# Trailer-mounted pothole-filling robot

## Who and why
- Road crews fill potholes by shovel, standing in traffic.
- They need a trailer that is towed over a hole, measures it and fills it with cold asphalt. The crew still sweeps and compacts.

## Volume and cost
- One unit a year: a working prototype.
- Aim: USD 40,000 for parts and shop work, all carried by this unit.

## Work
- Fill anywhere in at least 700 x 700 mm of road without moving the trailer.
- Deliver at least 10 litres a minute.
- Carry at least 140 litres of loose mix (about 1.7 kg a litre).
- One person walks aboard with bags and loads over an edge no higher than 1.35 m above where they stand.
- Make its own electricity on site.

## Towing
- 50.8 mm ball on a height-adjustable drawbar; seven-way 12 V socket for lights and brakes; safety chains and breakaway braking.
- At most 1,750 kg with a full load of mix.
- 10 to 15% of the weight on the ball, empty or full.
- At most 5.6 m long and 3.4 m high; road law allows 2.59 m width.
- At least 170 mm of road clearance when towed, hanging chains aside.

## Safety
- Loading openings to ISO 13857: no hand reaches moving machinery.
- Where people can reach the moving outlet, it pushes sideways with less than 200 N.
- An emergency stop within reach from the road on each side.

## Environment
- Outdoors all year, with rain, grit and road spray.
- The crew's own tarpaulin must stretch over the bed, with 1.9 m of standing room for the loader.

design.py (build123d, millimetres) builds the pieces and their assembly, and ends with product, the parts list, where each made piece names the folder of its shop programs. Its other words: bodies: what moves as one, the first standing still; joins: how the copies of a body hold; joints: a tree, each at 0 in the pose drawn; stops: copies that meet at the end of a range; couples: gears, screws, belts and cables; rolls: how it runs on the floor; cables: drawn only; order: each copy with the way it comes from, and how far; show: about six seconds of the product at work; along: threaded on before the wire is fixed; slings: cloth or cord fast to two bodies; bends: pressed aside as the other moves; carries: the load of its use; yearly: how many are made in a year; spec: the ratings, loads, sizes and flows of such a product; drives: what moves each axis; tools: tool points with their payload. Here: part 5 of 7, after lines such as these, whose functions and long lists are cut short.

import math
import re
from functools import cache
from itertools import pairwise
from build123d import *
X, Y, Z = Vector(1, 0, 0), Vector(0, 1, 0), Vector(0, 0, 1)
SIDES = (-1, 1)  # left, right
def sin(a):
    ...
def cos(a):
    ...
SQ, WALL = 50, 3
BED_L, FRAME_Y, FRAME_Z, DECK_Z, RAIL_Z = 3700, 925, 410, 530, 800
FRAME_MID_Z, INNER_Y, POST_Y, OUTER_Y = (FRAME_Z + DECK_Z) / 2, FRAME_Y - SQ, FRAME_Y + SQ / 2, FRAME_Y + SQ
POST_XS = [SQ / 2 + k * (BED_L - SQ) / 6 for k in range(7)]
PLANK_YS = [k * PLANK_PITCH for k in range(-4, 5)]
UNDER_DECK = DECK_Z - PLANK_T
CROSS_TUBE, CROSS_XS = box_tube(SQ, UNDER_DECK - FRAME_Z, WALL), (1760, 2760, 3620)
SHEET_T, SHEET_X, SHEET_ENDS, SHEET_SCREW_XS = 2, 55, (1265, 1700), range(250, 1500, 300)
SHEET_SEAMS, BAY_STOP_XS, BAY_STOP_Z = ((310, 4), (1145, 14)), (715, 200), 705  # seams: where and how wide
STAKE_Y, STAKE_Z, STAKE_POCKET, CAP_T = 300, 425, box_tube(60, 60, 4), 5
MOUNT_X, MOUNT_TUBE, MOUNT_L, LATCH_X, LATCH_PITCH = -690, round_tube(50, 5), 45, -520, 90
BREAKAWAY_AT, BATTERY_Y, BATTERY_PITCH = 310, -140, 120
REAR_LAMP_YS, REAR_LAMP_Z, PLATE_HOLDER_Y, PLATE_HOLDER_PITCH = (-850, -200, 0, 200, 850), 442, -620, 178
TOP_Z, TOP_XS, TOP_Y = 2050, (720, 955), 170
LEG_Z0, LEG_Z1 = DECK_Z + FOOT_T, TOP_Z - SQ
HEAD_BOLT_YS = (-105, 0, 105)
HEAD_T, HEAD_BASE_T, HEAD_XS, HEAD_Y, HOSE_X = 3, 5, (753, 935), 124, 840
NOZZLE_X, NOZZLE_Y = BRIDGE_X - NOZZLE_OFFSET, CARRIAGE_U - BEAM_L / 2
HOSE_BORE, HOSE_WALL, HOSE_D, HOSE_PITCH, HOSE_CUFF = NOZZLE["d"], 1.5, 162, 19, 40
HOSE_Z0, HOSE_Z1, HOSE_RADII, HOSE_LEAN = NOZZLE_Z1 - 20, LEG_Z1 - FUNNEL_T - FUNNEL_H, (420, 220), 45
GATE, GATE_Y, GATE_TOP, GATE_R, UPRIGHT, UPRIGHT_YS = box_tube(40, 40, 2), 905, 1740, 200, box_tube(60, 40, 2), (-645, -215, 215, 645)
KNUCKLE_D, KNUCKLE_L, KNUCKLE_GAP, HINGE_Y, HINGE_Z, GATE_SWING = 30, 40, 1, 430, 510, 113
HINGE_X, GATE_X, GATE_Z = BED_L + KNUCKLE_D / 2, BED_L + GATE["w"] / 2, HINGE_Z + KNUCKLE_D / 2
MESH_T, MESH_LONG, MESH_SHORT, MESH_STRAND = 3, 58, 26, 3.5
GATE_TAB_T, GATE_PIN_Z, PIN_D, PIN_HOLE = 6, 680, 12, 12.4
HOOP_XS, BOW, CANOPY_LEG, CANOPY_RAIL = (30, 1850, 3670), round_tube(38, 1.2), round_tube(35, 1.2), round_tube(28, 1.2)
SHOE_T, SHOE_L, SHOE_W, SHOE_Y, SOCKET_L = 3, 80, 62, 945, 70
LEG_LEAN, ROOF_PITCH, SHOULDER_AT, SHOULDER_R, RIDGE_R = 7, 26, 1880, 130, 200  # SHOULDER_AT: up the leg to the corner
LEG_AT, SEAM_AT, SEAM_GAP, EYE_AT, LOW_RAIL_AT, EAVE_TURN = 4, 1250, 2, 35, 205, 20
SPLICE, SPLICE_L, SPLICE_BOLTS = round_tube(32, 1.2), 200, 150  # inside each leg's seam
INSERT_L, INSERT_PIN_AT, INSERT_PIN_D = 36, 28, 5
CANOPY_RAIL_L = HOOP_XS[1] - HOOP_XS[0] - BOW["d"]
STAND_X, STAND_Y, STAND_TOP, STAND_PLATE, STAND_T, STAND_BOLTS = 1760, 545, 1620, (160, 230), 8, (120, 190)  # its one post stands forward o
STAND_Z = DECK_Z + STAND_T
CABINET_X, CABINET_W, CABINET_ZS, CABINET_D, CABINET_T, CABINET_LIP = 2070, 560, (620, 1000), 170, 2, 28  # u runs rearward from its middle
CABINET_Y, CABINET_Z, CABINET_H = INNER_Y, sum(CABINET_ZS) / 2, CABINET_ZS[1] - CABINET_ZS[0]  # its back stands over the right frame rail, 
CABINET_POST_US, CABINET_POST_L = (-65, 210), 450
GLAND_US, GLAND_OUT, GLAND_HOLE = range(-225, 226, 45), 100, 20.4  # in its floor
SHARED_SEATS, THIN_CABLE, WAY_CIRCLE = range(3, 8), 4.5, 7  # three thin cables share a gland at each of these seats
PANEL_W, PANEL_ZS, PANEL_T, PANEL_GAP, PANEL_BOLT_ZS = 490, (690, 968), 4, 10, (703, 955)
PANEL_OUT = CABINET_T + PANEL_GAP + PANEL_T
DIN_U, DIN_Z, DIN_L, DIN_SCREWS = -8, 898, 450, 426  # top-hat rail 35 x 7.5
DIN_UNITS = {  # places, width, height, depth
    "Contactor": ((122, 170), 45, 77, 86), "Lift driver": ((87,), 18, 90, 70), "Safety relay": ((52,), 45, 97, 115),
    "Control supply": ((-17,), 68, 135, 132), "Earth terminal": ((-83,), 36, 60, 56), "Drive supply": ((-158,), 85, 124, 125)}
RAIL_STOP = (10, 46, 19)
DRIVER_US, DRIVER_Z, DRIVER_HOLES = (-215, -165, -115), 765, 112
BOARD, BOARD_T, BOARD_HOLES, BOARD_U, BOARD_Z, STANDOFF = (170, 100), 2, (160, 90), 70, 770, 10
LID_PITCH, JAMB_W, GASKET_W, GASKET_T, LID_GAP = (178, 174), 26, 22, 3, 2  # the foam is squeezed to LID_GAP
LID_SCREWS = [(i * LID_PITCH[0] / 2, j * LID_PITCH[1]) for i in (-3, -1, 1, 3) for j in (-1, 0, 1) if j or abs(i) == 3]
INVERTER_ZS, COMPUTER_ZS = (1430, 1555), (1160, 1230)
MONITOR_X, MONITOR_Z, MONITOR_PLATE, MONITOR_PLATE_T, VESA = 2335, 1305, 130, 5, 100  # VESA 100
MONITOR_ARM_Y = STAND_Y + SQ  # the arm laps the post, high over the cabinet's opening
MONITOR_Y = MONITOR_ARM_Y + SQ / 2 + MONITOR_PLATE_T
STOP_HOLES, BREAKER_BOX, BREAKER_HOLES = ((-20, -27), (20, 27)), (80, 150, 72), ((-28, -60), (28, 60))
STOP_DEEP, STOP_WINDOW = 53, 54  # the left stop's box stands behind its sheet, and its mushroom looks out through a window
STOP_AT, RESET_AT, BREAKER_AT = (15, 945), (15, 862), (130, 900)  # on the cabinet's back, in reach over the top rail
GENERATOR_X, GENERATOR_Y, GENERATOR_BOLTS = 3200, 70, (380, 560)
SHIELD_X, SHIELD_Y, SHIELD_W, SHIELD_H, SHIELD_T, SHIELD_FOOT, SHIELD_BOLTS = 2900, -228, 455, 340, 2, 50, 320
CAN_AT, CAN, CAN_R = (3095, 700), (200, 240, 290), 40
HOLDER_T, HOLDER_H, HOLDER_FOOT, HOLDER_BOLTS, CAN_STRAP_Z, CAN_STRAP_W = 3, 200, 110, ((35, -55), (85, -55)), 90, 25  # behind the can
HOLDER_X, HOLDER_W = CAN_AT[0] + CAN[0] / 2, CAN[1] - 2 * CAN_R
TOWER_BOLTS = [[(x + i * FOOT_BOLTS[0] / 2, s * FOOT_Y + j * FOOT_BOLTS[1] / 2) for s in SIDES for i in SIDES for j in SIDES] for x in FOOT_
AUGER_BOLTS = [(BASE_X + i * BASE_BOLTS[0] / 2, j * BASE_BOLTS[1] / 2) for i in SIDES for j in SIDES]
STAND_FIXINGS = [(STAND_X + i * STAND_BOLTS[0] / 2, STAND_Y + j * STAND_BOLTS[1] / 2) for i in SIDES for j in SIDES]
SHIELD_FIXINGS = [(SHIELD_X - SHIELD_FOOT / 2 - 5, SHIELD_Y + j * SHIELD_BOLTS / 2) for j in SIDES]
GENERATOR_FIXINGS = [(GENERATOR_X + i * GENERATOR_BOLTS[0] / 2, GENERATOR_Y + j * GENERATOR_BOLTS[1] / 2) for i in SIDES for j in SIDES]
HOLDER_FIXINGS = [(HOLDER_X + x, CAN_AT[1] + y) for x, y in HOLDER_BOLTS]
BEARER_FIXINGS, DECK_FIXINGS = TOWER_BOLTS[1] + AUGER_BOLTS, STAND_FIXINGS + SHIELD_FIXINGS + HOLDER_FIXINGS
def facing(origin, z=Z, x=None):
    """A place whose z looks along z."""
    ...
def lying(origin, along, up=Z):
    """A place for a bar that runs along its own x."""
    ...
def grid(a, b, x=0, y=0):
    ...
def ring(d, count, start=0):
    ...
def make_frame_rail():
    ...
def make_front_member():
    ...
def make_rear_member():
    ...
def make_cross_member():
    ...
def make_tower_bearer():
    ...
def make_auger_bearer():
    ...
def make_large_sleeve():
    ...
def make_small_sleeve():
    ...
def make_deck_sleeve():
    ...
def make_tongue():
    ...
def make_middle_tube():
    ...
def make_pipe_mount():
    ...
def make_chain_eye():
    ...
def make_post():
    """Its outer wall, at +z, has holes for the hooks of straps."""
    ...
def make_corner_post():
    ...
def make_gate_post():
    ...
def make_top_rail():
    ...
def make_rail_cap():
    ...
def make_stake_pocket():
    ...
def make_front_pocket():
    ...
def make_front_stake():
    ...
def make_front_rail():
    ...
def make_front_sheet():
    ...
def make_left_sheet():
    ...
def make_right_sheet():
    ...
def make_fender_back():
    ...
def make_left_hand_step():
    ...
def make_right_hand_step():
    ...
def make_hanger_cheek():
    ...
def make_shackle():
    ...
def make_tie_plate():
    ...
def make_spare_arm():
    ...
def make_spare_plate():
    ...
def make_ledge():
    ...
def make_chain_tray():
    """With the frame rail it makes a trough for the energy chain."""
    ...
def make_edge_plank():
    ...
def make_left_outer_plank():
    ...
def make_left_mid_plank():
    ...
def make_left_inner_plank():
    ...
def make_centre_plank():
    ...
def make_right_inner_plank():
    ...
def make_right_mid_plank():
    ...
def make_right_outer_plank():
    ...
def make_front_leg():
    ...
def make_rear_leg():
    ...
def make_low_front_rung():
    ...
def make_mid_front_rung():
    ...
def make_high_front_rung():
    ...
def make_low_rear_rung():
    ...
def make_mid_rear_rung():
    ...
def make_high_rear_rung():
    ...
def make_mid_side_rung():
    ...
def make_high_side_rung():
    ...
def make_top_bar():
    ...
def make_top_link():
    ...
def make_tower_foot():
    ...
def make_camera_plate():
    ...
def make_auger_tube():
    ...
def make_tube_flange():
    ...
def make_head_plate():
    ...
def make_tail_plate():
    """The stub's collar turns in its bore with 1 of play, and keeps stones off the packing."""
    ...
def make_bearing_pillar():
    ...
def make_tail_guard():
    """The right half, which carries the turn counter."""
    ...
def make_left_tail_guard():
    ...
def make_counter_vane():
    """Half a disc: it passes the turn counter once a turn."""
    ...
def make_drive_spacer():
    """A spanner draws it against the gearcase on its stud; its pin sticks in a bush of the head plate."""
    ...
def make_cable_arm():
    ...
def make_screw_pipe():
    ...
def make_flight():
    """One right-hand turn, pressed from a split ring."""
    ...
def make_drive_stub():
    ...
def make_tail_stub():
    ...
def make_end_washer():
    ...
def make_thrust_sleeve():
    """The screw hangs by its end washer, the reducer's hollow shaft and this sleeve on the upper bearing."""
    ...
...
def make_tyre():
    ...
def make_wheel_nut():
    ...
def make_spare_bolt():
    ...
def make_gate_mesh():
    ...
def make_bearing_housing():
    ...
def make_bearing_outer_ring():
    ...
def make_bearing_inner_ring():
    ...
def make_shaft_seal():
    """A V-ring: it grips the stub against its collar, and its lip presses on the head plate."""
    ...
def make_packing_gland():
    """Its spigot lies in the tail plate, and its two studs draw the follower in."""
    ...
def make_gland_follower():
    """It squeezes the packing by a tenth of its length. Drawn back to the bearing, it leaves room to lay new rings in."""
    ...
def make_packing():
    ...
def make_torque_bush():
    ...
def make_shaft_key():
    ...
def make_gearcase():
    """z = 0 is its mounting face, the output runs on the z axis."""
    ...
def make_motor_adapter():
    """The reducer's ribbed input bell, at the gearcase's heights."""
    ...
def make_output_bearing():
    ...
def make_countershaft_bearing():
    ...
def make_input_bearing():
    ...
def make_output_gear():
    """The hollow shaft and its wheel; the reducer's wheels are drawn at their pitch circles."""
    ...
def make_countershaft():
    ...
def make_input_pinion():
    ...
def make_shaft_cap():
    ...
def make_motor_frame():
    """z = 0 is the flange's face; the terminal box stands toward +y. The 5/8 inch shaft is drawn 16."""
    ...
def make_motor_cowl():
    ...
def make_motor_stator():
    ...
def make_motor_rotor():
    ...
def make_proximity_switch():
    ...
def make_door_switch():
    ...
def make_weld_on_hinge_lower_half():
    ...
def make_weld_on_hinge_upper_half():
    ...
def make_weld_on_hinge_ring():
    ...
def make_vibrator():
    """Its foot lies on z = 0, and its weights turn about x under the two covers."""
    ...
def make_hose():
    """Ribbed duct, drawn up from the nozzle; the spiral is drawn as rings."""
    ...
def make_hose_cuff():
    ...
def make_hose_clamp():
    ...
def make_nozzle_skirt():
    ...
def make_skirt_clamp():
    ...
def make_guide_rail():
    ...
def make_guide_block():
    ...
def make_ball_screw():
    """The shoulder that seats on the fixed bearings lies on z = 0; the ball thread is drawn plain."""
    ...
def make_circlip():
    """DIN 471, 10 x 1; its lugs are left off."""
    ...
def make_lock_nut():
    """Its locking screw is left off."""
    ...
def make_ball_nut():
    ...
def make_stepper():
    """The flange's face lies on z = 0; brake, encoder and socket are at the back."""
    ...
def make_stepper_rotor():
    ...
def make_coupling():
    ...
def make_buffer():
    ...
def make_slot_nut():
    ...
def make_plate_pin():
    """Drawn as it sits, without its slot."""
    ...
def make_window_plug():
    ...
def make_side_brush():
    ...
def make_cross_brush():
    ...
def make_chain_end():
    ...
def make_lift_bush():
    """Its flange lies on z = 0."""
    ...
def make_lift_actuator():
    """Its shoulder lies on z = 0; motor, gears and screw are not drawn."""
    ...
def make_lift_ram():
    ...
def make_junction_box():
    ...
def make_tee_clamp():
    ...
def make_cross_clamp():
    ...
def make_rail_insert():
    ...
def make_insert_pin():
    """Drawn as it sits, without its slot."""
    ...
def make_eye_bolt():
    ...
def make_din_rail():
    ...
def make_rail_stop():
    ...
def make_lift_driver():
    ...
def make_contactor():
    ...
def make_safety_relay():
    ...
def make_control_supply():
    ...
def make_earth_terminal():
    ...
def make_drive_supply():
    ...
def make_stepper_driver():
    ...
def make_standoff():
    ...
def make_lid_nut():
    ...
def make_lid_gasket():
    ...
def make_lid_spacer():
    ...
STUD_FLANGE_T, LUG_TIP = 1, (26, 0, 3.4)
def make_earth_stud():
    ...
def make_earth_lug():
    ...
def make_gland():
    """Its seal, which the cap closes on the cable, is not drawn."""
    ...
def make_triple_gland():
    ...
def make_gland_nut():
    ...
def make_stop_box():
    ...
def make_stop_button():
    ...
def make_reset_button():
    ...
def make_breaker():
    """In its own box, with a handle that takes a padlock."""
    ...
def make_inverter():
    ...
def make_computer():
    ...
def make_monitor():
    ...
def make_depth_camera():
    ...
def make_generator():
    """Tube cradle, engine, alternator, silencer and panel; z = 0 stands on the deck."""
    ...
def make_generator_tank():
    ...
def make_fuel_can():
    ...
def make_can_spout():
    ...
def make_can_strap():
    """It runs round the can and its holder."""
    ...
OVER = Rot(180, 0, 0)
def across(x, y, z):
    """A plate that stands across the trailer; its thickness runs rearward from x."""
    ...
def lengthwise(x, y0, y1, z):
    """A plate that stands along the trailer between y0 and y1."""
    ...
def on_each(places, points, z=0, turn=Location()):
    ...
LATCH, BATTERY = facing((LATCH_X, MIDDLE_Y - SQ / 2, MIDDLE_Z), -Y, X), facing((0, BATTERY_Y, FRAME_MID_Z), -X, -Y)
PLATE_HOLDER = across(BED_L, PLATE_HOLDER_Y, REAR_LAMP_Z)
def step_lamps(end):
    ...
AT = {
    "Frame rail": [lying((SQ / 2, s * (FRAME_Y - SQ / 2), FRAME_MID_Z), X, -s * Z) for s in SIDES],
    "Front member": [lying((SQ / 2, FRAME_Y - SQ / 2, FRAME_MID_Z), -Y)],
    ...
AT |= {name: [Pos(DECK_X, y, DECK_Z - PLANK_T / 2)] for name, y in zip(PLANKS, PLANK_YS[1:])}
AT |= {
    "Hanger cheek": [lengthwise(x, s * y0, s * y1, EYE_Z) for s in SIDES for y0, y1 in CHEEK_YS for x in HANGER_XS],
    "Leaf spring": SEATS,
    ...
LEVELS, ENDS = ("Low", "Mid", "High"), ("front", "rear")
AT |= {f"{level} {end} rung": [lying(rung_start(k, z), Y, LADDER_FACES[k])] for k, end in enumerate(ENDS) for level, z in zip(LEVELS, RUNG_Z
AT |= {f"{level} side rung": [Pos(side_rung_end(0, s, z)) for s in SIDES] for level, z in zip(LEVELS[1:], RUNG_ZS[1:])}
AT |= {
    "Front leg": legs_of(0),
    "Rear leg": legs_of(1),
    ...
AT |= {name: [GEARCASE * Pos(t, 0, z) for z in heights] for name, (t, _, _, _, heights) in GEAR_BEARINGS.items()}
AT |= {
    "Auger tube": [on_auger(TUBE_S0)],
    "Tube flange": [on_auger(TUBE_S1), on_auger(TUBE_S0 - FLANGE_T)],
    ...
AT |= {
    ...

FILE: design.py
    "Hose cuff": [Pos(NOZZLE_X, NOZZLE_Y, HOSE_Z0 - HOSE_CUFF)],
    "Hose clamp": [Pos(NOZZLE_X, NOZZLE_Y, HOSE_Z0 - 26) * Rot(0, 0, 180), Pos(HOSE_X, 0, HOSE_Z1 - 24)],
}

# Gate
HINGE_L = 3 * KNUCKLE_L + 2 * KNUCKLE_GAP
CORNERS = [Vector(GATE_X, s * (GATE_MID_Y - GATE_R), GATE_LEG_Z + GATE_HOOP_H - GATE_R) for s in SIDES]
HANDLE_WAYS = [Vector(0, s * cos(45), sin(45)) for s in SIDES]
AT |= {
    "Gate sill": [lying((GATE_X, -GATE_Y, GATE_Z + GATE["h"] / 2), Y)],
    "Gate hoop": [lying((GATE_X, 0, GATE_LEG_Z), Y)],
    "Gate upright": [lying((GATE_X, y, GATE_LEG_Z), Z, X) for y in UPRIGHT_YS],
    "Gate mesh": [across(BED_L - MESH_T, 0, GATE_Z + GATE["h"] / 2)],
    "Gate handle": [facing(corner, way, X.cross(way)) for corner, way in zip(CORNERS, HANDLE_WAYS)],
    "Gate tab": [lengthwise(POST_XS[-1], s * GATE_Y, s * (GATE_Y + GATE_TAB_T), GATE_PIN_Z) for s in SIDES],
    "Gate pin": [facing((POST_XS[-1], s * OUTER_Y, GATE_PIN_Z), s * Y, X) for s in SIDES],
    "Knuckle": [facing((HINGE_X, s * HINGE_Y + k * (KNUCKLE_L + KNUCKLE_GAP) - KNUCKLE_L / 2, HINGE_Z), Y) for k in (-1, 1, 0) for s in SIDES],
    "Hinge bolt": [facing((HINGE_X, s * (HINGE_Y + HINGE_L / 2), HINGE_Z), s * Y) for s in SIDES],
    "Hinge nut": [facing((HINGE_X, s * (HINGE_Y - HINGE_L / 2), HINGE_Z), -s * Y) for s in SIDES],
}

# Canopy
FEET, BOW_HALF = [(x, s) for s in SIDES for x in HOOP_XS], X * BOW["d"] / 2
ROOF_STARTS = [Vector(x, y, z) + BOW_HALF for x in HOOP_XS[:2] for y, z in ROOF_RAILS]
SLEEVE_SPOTS = [(on(x, s, along), tube["d"] / 2) for on, alongs, tube in ((on_roof, RAFTER_BOLT_ATS, BOW), (on_leg, [SLEEVE_BOLT_AT], BOW), (on_leg, SPLICE_BOLT_ATS, CANOPY_LEG))
                for along in alongs for x, s in FEET]
EYE_SPOTS = [(on_leg(x, s, EYE_AT), X if x == HOOP_XS[-1] else -X) for x, s in FEET]  # the rear hoop's eyes look aft
AT |= {
    "Canopy shoe": [facing((x, s * OUTER_Y, RAIL_Z), Z, s * Y) for x, s in FEET],
    "Shoe socket": [lying(on_leg(x, s, 0), leg_way(s), s * X) for x, s in FEET],
    "Shoe bolt": [facing((x, s * (OUTER_Y + SHOE_T), RAIL_Z - SQ / 2), s * Y) for x, s in FEET],
    "Shoe nut": [facing((x, s * FRAME_Y, RAIL_Z - SQ / 2), -s * Y) for x, s in FEET],
    "Canopy leg": [lying(on_leg(x, s, LEG_AT), leg_way(s), X) for x, s in FEET],
    "Leg splice": [lying(on_leg(x, s, SEAM_AT - SPLICE_L / 2), leg_way(s), X) for x, s in FEET],
    "Leg extension": [lying(on_leg(x, s, EXTENSION_AT), leg_way(s), X) for x, s in FEET],
    "Shoulder bend": [lying(on_leg(x, s, SHOULDER_AT), s * Y) for x, s in FEET],
    "Rafter": [lying(on_roof(x, s, RAFTER_AT), roof_way(s), X) for x, s in FEET],
    "Bow": [lying((x, 0, PEAK_Z), Y) for x in HOOP_XS],
    "Eye bolt": [facing(p + way * BOW["d"] / 2, way, Z) for p, way in EYE_SPOTS],
    "Sleeve bolt": [facing(p - X * r, -X) for p, r in SLEEVE_SPOTS],
    "Canopy nut": [facing(p + X * r, X) for p, r in SLEEVE_SPOTS] + [facing(p - way * BOW["d"] / 2, -way) for p, way in EYE_SPOTS],
    "Tee clamp": [facing(on_leg(x, s, LOW_RAIL_AT), leg_way(s), way) for s in SIDES for x, way in zip(HOOP_XS[::2], (X, -X))],
    "Cross clamp": [facing(on_leg(HOOP_XS[1], s, LOW_RAIL_AT), leg_way(s), X) for s in SIDES],
    "Canopy rail": [Pos(p) for p in ROOF_STARTS] + [Pos(on_leg(x, s, LOW_RAIL_AT) + BOW_HALF) for s in SIDES for x in HOOP_XS[:2]],
    "Rail insert": [facing(p + X * along, way, Z) for p in ROOF_STARTS for along, way in ((0, X), (CANOPY_RAIL_L, -X))],
    "Insert pin": [Pos(p + X * along - Z * CANOPY_RAIL["d"] / 2) for p in ROOF_STARTS for along in (INSERT_PIN_AT, CANOPY_RAIL_L - INSERT_PIN_AT)],
    "Roof bolt": [facing(Vector(x, y, z) + BOW_HALF * e, X * e) for x, e in zip(HOOP_XS[::2], SIDES) for y, z in ROOF_RAILS],
    "Roof stud": [facing((HOOP_XS[1] + 37, y, z), X) for y, z in ROOF_RAILS],
}


# Controls and supply
def in_cabinet(u, out, z):
    """A point so far out from the cabinet's back."""
    return Vector(CABINET_X + u, CABINET_Y - out, z)


def on_panel(u, z, out=0):
    return facing(in_cabinet(u, PANEL_OUT + out, z), -Y, X)


def on_back(u, z):
    return facing(in_cabinet(u, 0, z), Y, -X)


LID_SEAT = facing(in_cabinet(0, CABINET_D, CABINET_Z), -Y, X)
LID = LID_SEAT * Pos(0, 0, LID_GAP)

LEFT_STOP, RIGHT_STOP = [facing((x, y, BAY_STOP_Z), s * Y, -s * X) for s, x, y in zip(SIDES, BAY_STOP_XS, (SHEET_T + STOP_DEEP - FRAME_Y, FRAME_Y))]  # both face the road
STOP_BOXES = [on_back(*STOP_AT), across(SHIELD_X, SHIELD_Y + SHIELD_STOP[0], DECK_Z + SHIELD_STOP[1]), RIGHT_STOP, LEFT_STOP]  # each is screwed to 2 mm sheet
RESET_BOX, BREAKER = on_back(*RESET_AT), on_back(*BREAKER_AT)
BOX_SEATS = on_each([RESET_BOX], STOP_HOLES) + on_each([BREAKER], BREAKER_HOLES)
MONITOR = facing((MONITOR_X, MONITOR_Y, MONITOR_Z), Y, -X)
GLANDS = [facing(in_cabinet(u, GLAND_OUT, CABINET_ZS[0]), -Z, X) for u in GLAND_US]
EARTHS = {  # each lead leaves its stud along x
    "Cabinet body-1": facing(in_cabinet(-250, 55, CABINET_ZS[0] + CABINET_T), Z, X), "Cabinet lid-1": LID * facing((-40, -100, 0), -Z, X),
    "Stand base-1": facing((STAND_X + 55, STAND_Y, STAND_Z), Z, X), "Post-8": facing((POST_XS[3], FRAME_Y, DECK_Z + 110), -Y, -Z)}
RAIL_STOPS = [on_panel(u + s * (w + RAIL_STOP[0]) / 2, DIN_Z) for (u,), w, *_ in (DIN_UNITS["Control supply"], DIN_UNITS["Drive supply"]) for s in SIDES]
AT |= {name: [on_panel(u, DIN_Z) for u in us] for name, (us, *_) in DIN_UNITS.items()}
AT |= {
    "Stand base": [Pos(STAND_X, STAND_Y, DECK_Z)],
    "Stand bolt": [Pos(x, y, STAND_Z) for x, y in STAND_FIXINGS],
    "Tall stand post": [lying((STAND_X, STAND_Y, STAND_Z), Z, Y)],
    "Post cap": [Pos(STAND_X, STAND_Y, STAND_TOP)] + [Pos(CABINET_X + u, CABINET_Y + SQ / 2, DECK_Z + CABINET_POST_L) for u in CABINET_POST_US],
    "Monitor arm": [Pos(STAND_X - SQ / 2, MONITOR_ARM_Y, MONITOR_Z)],
    "Monitor plate": [MONITOR * Pos(0, 0, -MONITOR_PLATE_T)],
    "Monitor": [MONITOR],
    "Monitor screw": on_each([MONITOR], grid(VESA, VESA), -MONITOR_PLATE_T, OVER),
    "Inverter": [across(STAND_X + SQ / 2, STAND_Y, INVERTER_ZS[0])],
    "Computer": [across(STAND_X + SQ / 2, STAND_Y, COMPUTER_ZS[0])],
    "Unit washer": [facing((STAND_X - SQ / 2, STAND_Y, z), -X) for z in INVERTER_ZS + COMPUTER_ZS],
    "Unit bolt": [facing((STAND_X - SQ / 2 - 2, STAND_Y, z), -X) for z in INVERTER_ZS + COMPUTER_ZS],
    "Cabinet body": [lying(in_cabinet(0, 0, CABINET_Z), -Y)],
    "Cabinet end": [facing(in_cabinet(u, 0, CABINET_Z), -X, -Y) for u in (CABINET_T - CABINET_W / 2, CABINET_W / 2)],
    "Cabinet lid": [LID],
    "Cabinet jamb": [LID_SEAT * Pos(0, 0, -CABINET_T) * Rot(0, 0, turn) for turn in (180, 0)],
    "Lid gasket": [LID_SEAT],
    "Lid spacer": on_each([LID_SEAT], LID_SCREWS),
    "Lid screw": on_each([LID], LID_SCREWS, CABINET_T),
    "Lid nut": on_each([LID_SEAT], sorted(LID_SCREWS, key=lambda p: not p[1]), -CABINET_T, OVER),  # the jambs' two come last
    "Reset box": [RESET_BOX],
    "Reset button": [RESET_BOX],
    "Breaker": [BREAKER],
    "Box screw": on_each(BOX_SEATS, [(0, 0)], 4),
    "Box nut": on_each(BOX_SEATS, [(0, 0)], -CABINET_T, OVER),
    "Earth stud": list(EARTHS.values()),
    "Earth lug": on_each(EARTHS.values(), [(0, 0)], STUD_FLANGE_T),
    "Earth nut": on_each(EARTHS.values(), [(0, 0)], STUD_FLANGE_T + 1),
    "Gland": [place for k, place in enumerate(GLANDS) if k not in SHARED_SEATS],
    "Triple gland": [GLANDS[k] for k in SHARED_SEATS],
    "Gland nut": on_each(GLANDS, [(0, 0)], -CABINET_T, OVER),
    "Mounting panel": [on_panel(0, CABINET_Z, -PANEL_T)],
    "Panel screw": [on_panel(u, z) for u, z in PANEL_BOLTS],
    "DIN rail": [on_panel(DIN_U, DIN_Z)],
    "Rail stop": RAIL_STOPS,
    "Pinch screw": on_each(RAIL_STOPS, [(0, 0)], RAIL_STOP[2] + 2),
    "Stepper driver": [on_panel(u, DRIVER_Z) for u in DRIVER_US],
    "Device screw": [on_panel(u, z, 1) for u, z in DIN_FIXINGS] + [on_panel(u, z, 4) for u, z in DRIVER_FIXINGS],
    "Standoff": [on_panel(u, z) for u, z in BOARD_FIXINGS],
    "Motion board": [on_panel(BOARD_U, BOARD_Z, STANDOFF)],
    "Board screw": [on_panel(u, z, STANDOFF + BOARD_T) for u, z in BOARD_FIXINGS],
    "Stop box": STOP_BOXES,
    "Stop button": STOP_BOXES,
    "Stop screw": on_each(STOP_BOXES[:-1], STOP_HOLES, 4),
    "Long stop screw": on_each([LEFT_STOP], STOP_HOLES, STOP_DEEP + SHEET_T),
    "Stop nut": on_each(STOP_BOXES[:-1], STOP_HOLES, -SHEET_T, OVER) + on_each([LEFT_STOP], STOP_HOLES, 0, OVER),
    "Splash shield": [Pos(SHIELD_X, SHIELD_Y, DECK_Z)],
    "Deck bolt": [Pos(x, y, DECK_Z + t) for t, bolts in ((SHIELD_T, SHIELD_FIXINGS), (HOLDER_T, HOLDER_FIXINGS)) for x, y in bolts],
    "Deck washer": [facing((x, y, UNDER_DECK), -Z) for x, y in DECK_FIXINGS + GENERATOR_FIXINGS],
    "Deck nut": [facing((x, y, UNDER_DECK - 2.5), -Z) for x, y in DECK_FIXINGS],
    "Generator": [Pos(GENERATOR_X, GENERATOR_Y, DECK_Z)],
    "Generator tank": [Pos(GENERATOR_X, GENERATOR_Y, DECK_Z)],
    "Generator bolt": [facing((x, y, UNDER_DECK - 2.5), -Z) for x, y in GENERATOR_FIXINGS],
    "Fuel can": [Pos(*CAN_AT, DECK_Z)],
    "Can spout": [Pos(*CAN_AT, DECK_Z)],
    "Can holder": [Pos(HOLDER_X, CAN_AT[1], DECK_Z)],
    "Can strap": [Pos(*CAN_AT, DECK_Z + CAN_STRAP_Z)],
}

# Sleeves, bushes and rivet nuts, by the piece that takes them
SEATED = {
    "Large sleeve": {
        "Tower bearer": [Pos(x, y, top - SQ) for top, bolts in zip((DECK_Z, UNDER_DECK), TOWER_BOLTS) for x, y in bolts],
        "Auger bearer": [Pos(x, y, UNDER_DECK - SQ) for x, y in AUGER_BOLTS]},
    "Small sleeve": {
        "Top rail": [facing((x, s * FRAME_Y, RAIL_Z - SQ / 2), s * Y) for s in SIDES for x in HOOP_XS],
        "Front rail": [facing((-CAP_T, s * POST_Y, RAIL_Z - SQ / 2), -X) for s in SIDES],
        "Top bar": [Pos(x, y, LEG_Z1) for x in TOP_XS for y in HEAD_BOLT_YS],
        "Tall stand post": [facing((STAND_X + SQ / 2, STAND_Y, z), -X) for z in INVERTER_ZS + COMPUTER_ZS]},
    "Spacer bush": {
        "Cabinet body": [on_panel(u, z, -PANEL_T - PANEL_GAP) for u, z in PANEL_BOLTS],
        "Funnel": [facing((x, y, LEG_Z1), -Z) for x, y in HEAD_BOLTS]},
    "Rivet nut": {
        "Cross member": [Pos(x, y, UNDER_DECK) for x in CROSS_XS for y in PLANK_YS],
        "Top rail": [facing((x, s * FRAME_Y, RAIL_Z - SQ / 2), -s * Y) for s in SIDES for x in SHEET_SCREW_XS],
        "Middle tube": on_each([LATCH], ring(LATCH_PITCH, 2)),
        "Front member": on_each([BATTERY], ring(BATTERY_PITCH, 2)),
        "Frame rail": AT["Marker lamp"][:2],
        "Left hand step": [step_lamps(-1)[0], step_lamps(1)[1]],
        "Right hand step": [step_lamps(1)[0], step_lamps(-1)[1]],
        "Rear member": AT["Rear lamp"] + on_each([PLATE_HOLDER], ring(PLATE_HOLDER_PITCH, 2)),
        "Cabinet post": [facing(in_cabinet(u, 0, z), -Y) for u, z in PANEL_BOLTS]},
}
AT |= {name: [place for places in seats.values() for place in places] for name, seats in SEATED.items()}

if __name__ == "__main__":
    assembly = Compound(children=[
        *[place * make_frame_rail() for place in AT["Frame rail"]],  # Frame rail
        *[place * make_front_member() for place in AT["Front member"]],  # Front member
        *[place * make_rear_member() for place in AT["Rear member"]],  # Rear member
        *[place * make_cross_member() for place in AT["Cross member"]],  # Cross member
        *[place * make_tower_bearer() for place in AT["Tower bearer"]],  # Tower bearer
        *[place * make_auger_bearer() for place in AT["Auger bearer"]],  # Auger bearer
        *[place * make_tongue() for place in AT["Tongue"]],  # Tongue
        *[place * make_middle_tube() for place in AT["Middle tube"]],  # Middle tube
        *[place * make_pipe_mount() for place in AT["Pipe mount"]],  # Pipe mount
        *[place * make_coupler() for place in AT["Coupler"]],  # Coupler
        *[place * make_jack() for place in AT["Jack"]],  # Jack
        *[place * make_jack_leg() for place in AT["Jack leg"]],  # Jack leg
        *[place * make_jack_bolt() for place in AT["Jack bolt"]],  # Jack bolt
        *[place * make_chain_eye() for place in AT["Chain eye"]],  # Chain eye
        *[place * make_safety_chain() for place in AT["Safety chain"]],  # Safety chain
        *[place * make_trailer_plug() for place in AT["Trailer plug"]],  # Trailer plug
        *[place * make_tongue_latch() for place in AT["Tongue latch"]],  # Tongue latch
        *[place * standard("Latch screw") for place in AT["Latch screw"]],  # Latch screw
        *[place * make_breakaway_battery() for place in AT["Breakaway battery"]],  # Breakaway battery
        *[place * standard("Battery screw") for place in AT["Battery screw"]],  # Battery screw
        *[place * make_breakaway_switch() for place in AT["Breakaway switch"]],  # Breakaway switch
        *[place * standard("Breakaway screw") for place in AT["Breakaway screw"]],  # Breakaway screw
        *[place * standard("Breakaway nut") for place in AT["Breakaway nut"]],  # Breakaway nut
        *[place * make_corner_post() for place in AT["Corner post"]],  # Corner post
        *[place * make_post() for place in AT["Post"]],  # Post
        *[place * make_cabinet_post() for place in AT["Cabinet post"]],  # Cabinet post
        *[place * make_gate_post() for place in AT["Gate post"]],  # Gate post
        *[place * make_top_rail() for place in AT["Top rail"]],  # Top rail
        *[place * make_rail_cap() for place in AT["Rail cap"]],  # Rail cap
        *[place * make_cap_nut() for place in AT["Cap nut"]],  # Cap nut
        *[place * make_stake_pocket() for place in AT["Stake pocket"]],  # Stake pocket
        *[place * make_lock_pin() for place in AT["Lock pin"]],  # Lock pin
        *[place * make_front_pocket() for place in AT["Front pocket"]],  # Front pocket
        *[place * make_front_stake() for place in AT["Front stake"]],  # Front stake
        *[place * make_front_rail() for place in AT["Front rail"]],  # Front rail
        *[place * make_front_sheet() for place in AT["Front sheet"]],  # Front sheet
        *[place * standard("Wall washer") for place in AT["Wall washer"]],  # Wall washer
        *[place * standard("Wall bolt") for place in AT["Wall bolt"]],  # Wall bolt
        *[place * make_left_sheet() for place in AT["Left sheet"]],  # Left sheet
        *[place * make_right_sheet() for place in AT["Right sheet"]],  # Right sheet
        *[place * standard("Sheet screw") for place in AT["Sheet screw"]],  # Sheet screw
        *[place * make_fender() for place in AT["Fender"]],  # Fender
        *[place * make_fender_back() for place in AT["Fender back"]],  # Fender back
        *[place * make_left_hand_step() for place in AT["Left hand step"]],  # Left hand step
        *[place * make_right_hand_step() for place in AT["Right hand step"]],  # Right hand step
        *[place * make_marker_lamp() for place in AT["Marker lamp"]],  # Marker lamp
        *[place * make_tail_lamp() for place in AT["Tail lamp"]],  # Tail lamp
        *[place * make_rear_lamp() for place in AT["Rear lamp"]],  # Rear lamp
        *[place * make_plate_holder() for place in AT["Plate holder"]],  # Plate holder
        *[place * standard("Holder screw") for place in AT["Holder screw"]],  # Holder screw
        *[place * make_ledge() for place in AT["Ledge"]],  # Ledge
        *[place * make_chain_tray() for place in AT["Chain tray"]],  # Chain tray
        *[place * make_edge_plank() for place in AT["Edge plank"]],  # Edge plank
        *[place * standard("Deck screw") for place in AT["Deck screw"]],  # Deck screw
        *[place * make_left_outer_plank() for place in AT["Left outer plank"]],  # Left outer plank
        *[place * make_left_mid_plank() for place in AT["Left mid plank"]],  # Left mid plank
        *[place * make_left_inner_plank() for place in AT["Left inner plank"]],  # Left inner plank
        *[place * make_centre_plank() for place in AT["Centre plank"]],  # Centre plank
        *[place * make_right_inner_plank() for place in AT["Right inner plank"]],  # Right inner plank
        *[place * make_right_mid_plank() for place in AT["Right mid plank"]],  # Right mid plank
        *[place * make_right_outer_plank() for place in AT["Right outer plank"]],  # Right outer plank
        *[place * make_hanger_cheek() for place in AT["Hanger cheek"]],  # Hanger cheek
        *[place * make_leaf_spring() for place in AT["Leaf spring"]],  # Leaf spring
        *[place * standard("Centre bolt") for place in AT["Centre bolt"]],  # Centre bolt
        *[place * standard("Centre nut") for place in AT["Centre nut"]],  # Centre nut
        *[place * make_equaliser() for place in AT["Equaliser"]],  # Equaliser
        *[place * make_eye_bush() for place in AT["Eye bush"]],  # Eye bush
        *[place * make_shackle() for place in AT["Shackle"]],  # Shackle
        *[place * make_spring_bolt() for place in AT["Spring bolt"]],  # Spring bolt
        *[place * make_spring_nut() for place in AT["Spring nut"]],  # Spring nut
        *[place * make_axle() for place in AT["Axle"]],  # Axle
        *[place * make_u_bolt() for place in AT["U bolt"]],  # U bolt
        *[place * make_tie_plate() for place in AT["Tie plate"]],  # Tie plate
        *[place * standard("Axle nut") for place in AT["Axle nut"]],  # Axle nut
        *[place * make_hub() for place in AT["Hub"]],  # Hub
        *[place * make_rim() for place in AT["Rim"]],  # Rim
        *[place * make_tyre() for place in AT["Tyre"]],  # Tyre
        *[place * make_wheel_nut() for place in AT["Wheel nut"]],  # Wheel nut
        *[place * make_spare_arm() for place in AT["Spare arm"]],  # Spare arm
        *[place * make_spare_plate() for place in AT["Spare plate"]],  # Spare plate
        *[place * make_spare_bolt() for place in AT["Spare bolt"]],  # Spare bolt
        *[place * make_low_front_rung() for place in AT["Low front rung"]],  # Low front rung
        *[place * make_mid_front_rung() for place in AT["Mid front rung"]],  # Mid front rung
        *[place * make_high_front_rung() for place in AT["High front rung"]],  # High front rung
        *[place * make_low_rear_rung() for place in AT["Low rear rung"]],  # Low rear rung
        *[place * make_mid_rear_rung() for place in AT["Mid rear rung"]],  # Mid rear rung
        *[place * make_high_rear_rung() for place in AT["High rear rung"]],  # High rear rung
        *[place * make_mid_side_rung() for place in AT["Mid side rung"]],  # Mid side rung
        *[place * make_high_side_rung() for place in AT["High side rung"]],  # High side rung
        *[place * make_front_leg() for place in AT["Front leg"]],  # Front leg
        *[place * make_rear_leg() for place in AT["Rear leg"]],  # Rear leg
        *[place * make_top_bar() for place in AT["Top bar"]],  # Top bar
        *[place * make_top_link() for place in AT["Top link"]],  # Top link
        *[place * make_tower_foot() for place in AT["Tower foot"]],  # Tower foot
        *[place * make_foot_washer() for place in AT["Foot washer"]],  # Foot washer
        *[place * standard("Sill bolt") for place in AT["Sill bolt"]],  # Sill bolt
        *[place * standard("Sill nut") for place in AT["Sill nut"]],  # Sill nut
        *[place * make_deck_sleeve() for place in AT["Deck sleeve"]],  # Deck sleeve
        *[place * standard("Bearer bolt") for place in AT["Bearer bolt"]],  # Bearer bolt
        *[place * standard("Bearer nut") for place in AT["Bearer nut"]],  # Bearer nut
        *[place * make_camera_plate() for place in AT["Camera plate"]],  # Camera plate
        *[place * make_depth_camera() for place in AT["Depth camera"]],  # Depth camera
        *[place * standard("Camera screw") for place in AT["Camera screw"]],  # Camera screw
        *[place * make_output_bearing() for place in AT["Output bearing"]],  # Output bearing
        *[place * make_countershaft_bearing() for place in AT["Countershaft bearing"]],  # Countershaft bearing
        *[place * make_input_bearing() for place in AT["Input bearing"]],  # Input bearing
        *[place * make_auger_tube() for place in AT["Auger tube"]],  # Auger tube
        *[place * make_tube_flange() for place in AT["Tube flange"]],  # Tube flange
        *[place * make_cable_arm() for place in AT["Cable arm"]],  # Cable arm
        *[place * make_head_plate() for place in AT["Head plate"]],  # Head plate
        *[place * make_tail_plate() for place in AT["Tail plate"]],  # Tail plate
        *[place * make_shaft_seal() for place in AT["Shaft seal"]],  # Shaft seal
        *[place * standard("Flange screw") for place in AT["Flange screw"]],  # Flange screw
        *[place * make_packing_gland() for place in AT["Packing gland"]],  # Packing gland
        *[place * make_packing() for place in AT["Packing"]],  # Packing
        *[place * make_gland_follower() for place in AT["Gland follower"]],  # Gland follower
        *[place * standard("Follower nut") for place in AT["Follower nut"]],  # Follower nut
        *[place * make_bearing_pillar() for place in AT["Bearing pillar"]],  # Bearing pillar
        *[place * make_bearing_housing() for place in AT["Bearing housing"]],  # Bearing housing
        *[place * make_bearing_outer_ring() for place in AT["Bearing outer ring"]],  # Bearing outer ring
        *[place * make_bearing_inner_ring() for place in AT["Bearing inner ring"]],  # Bearing inner ring
        *[place * standard("Bearing bolt") for place in AT["Bearing bolt"]],  # Bearing bolt
        *[place * standard("Tail bolt") for place in AT["Tail bolt"]],  # Tail bolt
        *[place * standard("Grub screw") for place in AT["Grub screw"]],  # Grub screw
        *[place * make_screw_pipe() for place in AT["Screw pipe"]],  # Screw pipe
        *[place * make_flight() for place in AT["Flight"]],  # Flight
        *[place * make_drive_stub() for place in AT["Drive stub"]],  # Drive stub
        *[place * make_tail_stub() for place in AT["Tail stub"]],  # Tail stub
        *[place * standard("Cross bolt") for place in AT["Cross bolt"]],  # Cross bolt
        *[place * standard("Cross nut") for place in AT["Cross nut"]],  # Cross nut
        *[place * make_shaft_key() for place in AT["Shaft key"]],  # Shaft key
        *[place * make_thrust_sleeve() for place in AT["Thrust sleeve"]],  # Thrust sleeve
        *[place * make_torque_bush() for place in AT["Torque bush"]],  # Torque bush
        *[place * make_drive_spacer() for place in AT["Drive spacer"]],  # Drive spacer
        *[place * standard("Spacer screw") for place in AT["Spacer screw"]],  # Spacer screw
        *[place * make_gearcase() for place in AT["Gearcase"]],  # Gearcase
        *[place * make_motor_adapter() for place in AT["Motor adapter"]],  # Motor adapter
        *[place * make_output_gear() for place in AT["Output gear"]],  # Output gear
        *[place * make_countershaft() for place in AT["Countershaft"]],  # Countershaft
        *[place * make_input_pinion() for place in AT["Input pinion"]],  # Input pinion
        *[place * make_end_washer() for place in AT["End washer"]],  # End washer
        *[place * standard("End screw") for place in AT["End screw"]],  # End screw
        *[place * make_shaft_cap() for place in AT["Shaft cap"]],  # Shaft cap
        *[place * make_motor_frame() for place in AT["Motor frame"]],  # Motor frame
        *[place * make_motor_cowl() for place in AT["Motor cowl"]],  # Motor cowl
        *[place * make_motor_stator() for place in AT["Motor stator"]],  # Motor stator
        *[place * make_motor_rotor() for place in AT["Motor rotor"]],  # Motor rotor
        *[place * make_motor_bolt() for place in AT["Motor bolt"]],  # Motor bolt
        *[place * make_counter_vane() for place in AT["Counter vane"]],  # Counter vane
        *[place * standard("Vane screw") for place in AT["Vane screw"]],  # Vane screw
        *[place * make_tail_guard() for place in AT["Tail guard"]],  # Tail guard
        *[place * make_left_tail_guard() for place in AT["Left tail guard"]],  # Left tail guard
        *[place * standard("Guard washer") for place in AT["Guard washer"]],  # Guard washer
        *[place * standard("Guard screw") for place in AT["Guard screw"]],  # Guard screw
        *[place * make_proximity_switch() for place in AT["Turn counter"]],  # Turn counter
        *[place * standard("Switch nut") for place in AT["Switch nut"]],  # Switch nut
        *[place * make_head_base() for place in AT["Head base"]],  # Head base
        *[place * make_head_front() for place in AT["Head front"]],  # Head front
        *[place * make_head_rear() for place in AT["Head rear"]],  # Head rear
        *[place * make_head_side() for place in AT["Head side"]],  # Head side
        *[place * make_head_shoulder() for place in AT["Head shoulder"]],  # Head shoulder
        *[place * make_funnel() for place in AT["Funnel"]],  # Funnel
        *[place * standard("Head bolt") for place in AT["Head bolt"]],  # Head bolt
        *[place * standard("Head washer") for place in AT["Head washer"]],  # Head washer
        *[place * standard("Head nut") for place in AT["Head nut"]],  # Head nut
        *[place * make_auger_foot() for place in AT["Auger foot"]],  # Auger foot
        *[place * make_auger_stand() for place in AT["Auger stand"]],  # Auger stand
        *[place * make_neck_side() for place in AT["Neck side"]],  # Neck side
        *[place * make_neck_back() for place in AT["Neck back"]],  # Neck back
        *[place * make_cleanout_door() for place in AT["Cleanout door"]],  # Cleanout door
        *[place * make_door_rib() for place in AT["Door rib"]],  # Door rib
        *[place * standard("Door screw") for place in AT["Door screw"]],  # Door screw
        *[place * make_door_switch() for place in AT["Door switch"]],  # Door switch
        *[place * make_neck_flange() for place in AT["Neck flange"]],  # Neck flange
        *[place * make_hopper_flange() for place in AT["Hopper flange"]],  # Hopper flange
        *[place * standard("Throat screw") for place in AT["Throat screw"]],  # Throat screw
        *[place * standard("Throat nut") for place in AT["Throat nut"]],  # Throat nut
        *[place * make_hopper_side() for place in AT["Hopper side"]],  # Hopper side
        *[place * make_grate() for place in AT["Grate"]],  # Grate
        *[place * make_grate_bar() for place in AT["Grate bar"]],  # Grate bar
        *[place * make_weld_on_hinge_lower_half() for place in AT["Hinge pin"]],  # Hinge pin
        *[place * make_weld_on_hinge_ring() for place in AT["Hinge ring"]],  # Hinge ring
        *[place * make_weld_on_hinge_upper_half() for place in AT["Hinge socket"]],  # Hinge socket
        *[place * make_vibrator_pad() for place in AT["Vibrator pad"]],  # Vibrator pad
        *[place * make_vibrator() for place in AT["Vibrator"]],  # Vibrator
        *[place * standard("Vibrator screw") for place in AT["Vibrator screw"]],  # Vibrator screw
        *[place * make_switch_tab() for place in AT["Switch tab"]],  # Switch tab
        *[place * make_proximity_switch() for place in AT["Grate switch"]],  # Grate switch
        *[place * make_gantry_beam() for place in AT["Gantry beam"]],  # Gantry beam
        *[place * make_nut_strip() for place in AT["Nut strip"]],  # Nut strip
        *[place * make_guide_rail() for place in AT["Guide rail"]],  # Guide rail
        *[place * standard("Rail screw") for place in AT["Rail screw"]],  # Rail screw
        *[place * make_guide_block() for place in AT["Guide block"]],  # Guide block
        *[place * make_idler_plate() for place in AT["Idler plate"]],  # Idler plate
        *[place * make_right_idler_plate() for place in AT["Right idler plate"]],  # Right idler plate
        *[place * make_motor_plate() for place in AT["Motor plate"]],  # Motor plate
        *[place * make_right_motor_plate() for place in AT["Right motor plate"]],  # Right motor plate
        *[place * make_plate_pin() for place in AT["Plate pin"]],  # Plate pin
        *[place * standard("Beam screw") for place in AT["Beam screw"]],  # Beam screw
        *[place * make_buffer() for place in AT["Buffer"]],  # Buffer
        *[place * make_proximity_switch() for place in AT["Limit switch"]],  # Limit switch
        *[place * make_ball_screw() for place in AT["Ball screw"]],  # Ball screw
        *[place * make_ball_nut() for place in AT["Ball nut"]],  # Ball nut

        *[place * make_nut_block() for place in AT["Nut block"]],  # Nut block
        *[place * standard("Nut screw") for place in AT["Nut screw"]],  # Nut screw
        *[place * make_floating_inner_ring() for place in AT["Floating inner ring"]],  # Floating inner ring
        *[place * make_floating_outer_ring() for place in AT["Floating outer ring"]],  # Floating outer ring
        *[place * make_circlip() for place in AT["Circlip"]],  # Circlip
        *[place * make_fixed_inner_ring() for place in AT["Fixed inner ring"]],  # Fixed inner ring
        *[place * make_fixed_outer_ring() for place in AT["Fixed outer ring"]],  # Fixed outer ring
        *[place * make_bearing_spacer() for place in AT["Bearing spacer"]],  # Bearing spacer
        *[place * make_lock_nut() for place in AT["Lock nut"]],  # Lock nut
        *[place * make_motor_housing() for place in AT["Motor housing"]],  # Motor housing
        *[place * standard("Housing screw") for place in AT["Housing screw"]],  # Housing screw
        *[place * make_window_plug() for place in AT["Window plug"]],  # Window plug
        *[place * make_axis_cover() for place in AT["Axis cover"]],  # Axis cover
        *[place * standard("Cover screw") for place in AT["Cover screw"]],  # Cover screw
        *[place * make_side_brush() for place in AT["Side brush"]],  # Side brush
        *[place * make_cross_brush() for place in AT["Cross brush"]],  # Cross brush
        *[place * make_coupling() for place in AT["Coupling"]],  # Coupling
        *[place * standard("Coupling screw") for place in AT["Coupling screw"]],  # Coupling screw
        *[place * make_stepper() for place in AT["Stepper"]],  # Stepper
        *[place * make_stepper_rotor() for place in AT["Stepper rotor"]],  # Stepper rotor
        *[place * standard("Stepper screw") for place in AT["Stepper screw"]],  # Stepper screw
        *[place * make_bridge_table() for place in AT["Bridge table"]],  # Bridge table
        *[place * standard("Table screw") for place in AT["Table screw"]],  # Table screw
        *[place * make_nozzle_bracket() for place in AT["Nozzle bracket"]],  # Nozzle bracket
        *[place * standard("Bracket screw") for place in AT["Bracket screw"]],  # Bracket screw
        *[place * standard("Block screw") for place in AT["Block screw"]],  # Block screw
        *[place * make_slot_nut() for place in AT["Ledge nut"]],  # Ledge nut
        *[place * make_beam_shim() for place in AT["Beam shim"]],  # Beam shim
        *[place * standard("Ledge washer") for place in AT["Ledge washer"]],  # Ledge washer
        *[place * standard("Ledge screw") for place in AT["Ledge screw"]],  # Ledge screw
        *[place * make_slot_nut() for place in AT["Bridge nut"]],  # Bridge nut
        *[place * make_float_sleeve() for place in AT["Float sleeve"]],  # Float sleeve
        *[place * make_bridge_strap() for place in AT["Bridge strap"]],  # Bridge strap
        *[place * standard("Bridge screw") for place in AT["Bridge screw"]],  # Bridge screw
        *[place * make_chain_arm() for place in AT["Chain arm"]],  # Chain arm
        *[place * standard("Arm screw") for place in AT["Arm screw"]],  # Arm screw
        *[place * make_chain_end() for place in AT["Chain end"]],  # Chain end
        *[place * standard("Chain screw") for place in AT["Chain screw"]],  # Chain screw
        *[place * make_gantry_tie() for place in AT["Gantry tie"]],  # Gantry tie
        *[place * make_slot_nut() for place in AT["Tie nut"]],  # Tie nut
        *[place * standard("Tie screw") for place in AT["Tie screw"]],  # Tie screw
        *[place * make_junction_box() for place in AT["Junction box"]],  # Junction box
        *[place * make_slot_nut() for place in AT["Junction nut"]],  # Junction nut
        *[place * standard("Junction screw") for place in AT["Junction screw"]],  # Junction screw
        *[place * make_lift_block() for place in AT["Lift block"]],  # Lift block
        *[place * standard("Lift screw") for place in AT["Lift screw"]],  # Lift screw
        *[place * make_lift_bush() for place in AT["Lift bush"]],  # Lift bush
        *[place * make_lift_actuator() for place in AT["Lift actuator"]],  # Lift actuator
        *[place * make_lift_ram() for place in AT["Lift ram"]],  # Lift ram
        *[place * standard("Ram nut") for place in AT["Ram nut"]],  # Ram nut
        *[place * make_lift_rod() for place in AT["Lift rod"]],  # Lift rod
        *[place * standard("Rod screw") for place in AT["Rod screw"]],  # Rod screw
        *[place * make_nozzle() for place in AT["Nozzle"]],  # Nozzle
        *[place * make_nozzle_collar() for place in AT["Nozzle collar"]],  # Nozzle collar
        *[place * make_lift_guard() for place in AT["Lift guard"]],  # Lift guard
        *[place * standard("Lift guard screw") for place in AT["Lift guard screw"]],  # Lift guard screw
        *[place * make_nozzle_skirt() for place in AT["Nozzle skirt"]],  # Nozzle skirt
        *[place * make_skirt_clamp() for place in AT["Skirt clamp"]],  # Skirt clamp
        *[place * make_hose() for place in AT["Hose"]],  # Hose
        *[place * make_hose_cuff() for place in AT["Hose cuff"]],  # Hose cuff
        *[place * make_hose_clamp() for place in AT["Hose clamp"]],  # Hose clamp
        *[place * make_gate_sill() for place in AT["Gate sill"]],  # Gate sill
        *[place * make_gate_hoop() for place in AT["Gate hoop"]],  # Gate hoop
        *[place * make_gate_upright() for place in AT["Gate upright"]],  # Gate upright
        *[place * make_gate_mesh() for place in AT["Gate mesh"]],  # Gate mesh
        *[place * make_gate_handle() for place in AT["Gate handle"]],  # Gate handle
        *[place * make_gate_tab() for place in AT["Gate tab"]],  # Gate tab
        *[place * make_gate_pin() for place in AT["Gate pin"]],  # Gate pin
        *[place * make_knuckle() for place in AT["Knuckle"]],  # Knuckle
        *[place * standard("Hinge bolt") for place in AT["Hinge bolt"]],  # Hinge bolt
        *[place * standard("Hinge nut") for place in AT["Hinge nut"]],  # Hinge nut
        *[place * make_canopy_shoe() for place in AT["Canopy shoe"]],  # Canopy shoe
        *[place * make_shoe_socket() for place in AT["Shoe socket"]],  # Shoe socket
        *[place * standard("Shoe bolt") for place in AT["Shoe bolt"]],  # Shoe bolt
        *[place * standard("Shoe nut") for place in AT["Shoe nut"]],  # Shoe nut
        *[place * make_canopy_leg() for place in AT["Canopy leg"]],  # Canopy leg
        *[place * make_leg_splice() for place in AT["Leg splice"]],  # Leg splice
        *[place * make_leg_extension() for place in AT["Leg extension"]],  # Leg extension
        *[place * make_shoulder_bend() for place in AT["Shoulder bend"]],  # Shoulder bend
        *[place * make_rafter() for place in AT["Rafter"]],  # Rafter
        *[place * make_bow() for place in AT["Bow"]],  # Bow
        *[place * make_eye_bolt() for place in AT["Eye bolt"]],  # Eye bolt
        *[place * standard("Sleeve bolt") for place in AT["Sleeve bolt"]],  # Sleeve bolt
        *[place * standard("Canopy nut") for place in AT["Canopy nut"]],  # Canopy nut
        *[place * make_tee_clamp() for place in AT["Tee clamp"]],  # Tee clamp
        *[place * make_cross_clamp() for place in AT["Cross clamp"]],  # Cross clamp
        *[place * make_canopy_rail() for place in AT["Canopy rail"]],  # Canopy rail
        *[place * make_rail_insert() for place in AT["Rail insert"]],  # Rail insert
        *[place * make_insert_pin() for place in AT["Insert pin"]],  # Insert pin
        *[place * standard("Roof bolt") for place in AT["Roof bolt"]],  # Roof bolt
        *[place * standard("Roof stud") for place in AT["Roof stud"]],  # Roof stud
        *[place * make_contactor() for place in AT["Contactor"]],  # Contactor
        *[place * make_lift_driver() for place in AT["Lift driver"]],  # Lift driver
        *[place * make_safety_relay() for place in AT["Safety relay"]],  # Safety relay
        *[place * make_control_supply() for place in AT["Control supply"]],  # Control supply
        *[place * make_earth_terminal() for place in AT["Earth terminal"]],  # Earth terminal
        *[place * make_drive_supply() for place in AT["Drive supply"]],  # Drive supply
        *[place * make_stand_base() for place in AT["Stand base"]],  # Stand base
        *[place * standard("Stand bolt") for place in AT["Stand bolt"]],  # Stand bolt
        *[place * make_tall_stand_post() for place in AT["Tall stand post"]],  # Tall stand post
        *[place * make_post_cap() for place in AT["Post cap"]],  # Post cap
        *[place * make_monitor_arm() for place in AT["Monitor arm"]],  # Monitor arm
        *[place * make_monitor_plate() for place in AT["Monitor plate"]],  # Monitor plate
        *[place * make_monitor() for place in AT["Monitor"]],  # Monitor
        *[place * standard("Monitor screw") for place in AT["Monitor screw"]],  # Monitor screw
        *[place * make_inverter() for place in AT["Inverter"]],  # Inverter
        *[place * make_computer() for place in AT["Computer"]],  # Computer
        *[place * standard("Unit washer") for place in AT["Unit washer"]],  # Unit washer
        *[place * standard("Unit bolt") for place in AT["Unit bolt"]],  # Unit bolt
        *[place * make_cabinet_body() for place in AT["Cabinet body"]],  # Cabinet body
        *[place * make_cabinet_end() for place in AT["Cabinet end"]],  # Cabinet end
        *[place * make_cabinet_lid() for place in AT["Cabinet lid"]],  # Cabinet lid
        *[place * make_cabinet_jamb() for place in AT["Cabinet jamb"]],  # Cabinet jamb
        *[place * make_lid_gasket() for place in AT["Lid gasket"]],  # Lid gasket
        *[place * make_lid_spacer() for place in AT["Lid spacer"]],  # Lid spacer
        *[place * standard("Lid screw") for place in AT["Lid screw"]],  # Lid screw
        *[place * make_lid_nut() for place in AT["Lid nut"]],  # Lid nut
        *[place * make_stop_box() for place in AT["Reset box"]],  # Reset box
        *[place * make_reset_button() for place in AT["Reset button"]],  # Reset button
        *[place * make_breaker() for place in AT["Breaker"]],  # Breaker
        *[place * standard("Box screw") for place in AT["Box screw"]],  # Box screw
        *[place * standard("Box nut") for place in AT["Box nut"]],  # Box nut
        *[place * make_earth_stud() for place in AT["Earth stud"]],  # Earth stud
        *[place * make_earth_lug() for place in AT["Earth lug"]],  # Earth lug
        *[place * standard("Earth nut") for place in AT["Earth nut"]],  # Earth nut
        *[place * make_gland() for place in AT["Gland"]],  # Gland
        *[place * make_triple_gland() for place in AT["Triple gland"]],  # Triple gland
        *[place * make_gland_nut() for place in AT["Gland nut"]],  # Gland nut
        *[place * make_mounting_panel() for place in AT["Mounting panel"]],  # Mounting panel
        *[place * standard("Panel screw") for place in AT["Panel screw"]],  # Panel screw
        *[place * make_din_rail() for place in AT["DIN rail"]],  # DIN rail
        *[place * make_rail_stop() for place in AT["Rail stop"]],  # Rail stop
        *[place * standard("Pinch screw") for place in AT["Pinch screw"]],  # Pinch screw
        *[place * make_stepper_driver() for place in AT["Stepper driver"]],  # Stepper driver
        *[place * standard("Device screw") for place in AT["Device screw"]],  # Device screw
        *[place * make_standoff() for place in AT["Standoff"]],  # Standoff
        *[place * make_motion_board() for place in AT["Motion board"]],  # Motion board
        *[place * standard("Board screw") for place in AT["Board screw"]],  # Board screw
        *[place * make_stop_box() for place in AT["Stop box"]],  # Stop box
        *[place * make_stop_button() for place in AT["Stop button"]],  # Stop button
        *[place * standard("Stop screw") for place in AT["Stop screw"]],  # Stop screw
        *[place * standard("Long stop screw") for place in AT["Long stop screw"]],  # Long stop screw
        *[place * standard("Stop nut") for place in AT["Stop nut"]],  # Stop nut
        *[place * make_splash_shield() for place in AT["Splash shield"]],  # Splash shield
        *[place * standard("Deck bolt") for place in AT["Deck bolt"]],  # Deck bolt
        *[place * standard("Deck washer") for place in AT["Deck washer"]],  # Deck washer
        *[place * standard("Deck nut") for place in AT["Deck nut"]],  # Deck nut
        *[place * make_generator() for place in AT["Generator"]],  # Generator
        *[place * make_generator_tank() for place in AT["Generator tank"]],  # Generator tank
        *[place * standard("Generator bolt") for place in AT["Generator bolt"]],  # Generator bolt
        *[place * make_fuel_can() for place in AT["Fuel can"]],  # Fuel can
        *[place * make_can_spout() for place in AT["Can spout"]],  # Can spout
        *[place * make_can_holder() for place in AT["Can holder"]],  # Can holder
        *[place * make_can_strap() for place in AT["Can strap"]],  # Can strap
        *[place * make_large_sleeve() for place in AT["Large sleeve"]],  # Large sleeve
        *[place * make_small_sleeve() for place in AT["Small sleeve"]],  # Small sleeve
        *[place * make_spacer_bush() for place in AT["Spacer bush"]],  # Spacer bush
        *[place * make_rivet_nut() for place in AT["Rivet nut"]],  # Rivet nut
    ])


# ---------------------------------------------------------------- pieces

STEEL, ALUMINIUM = "mild steel S235", "aluminium 6061-T6"
RUNGS = [f"{level} {end} rung" for end in ENDS for level in LEVELS]
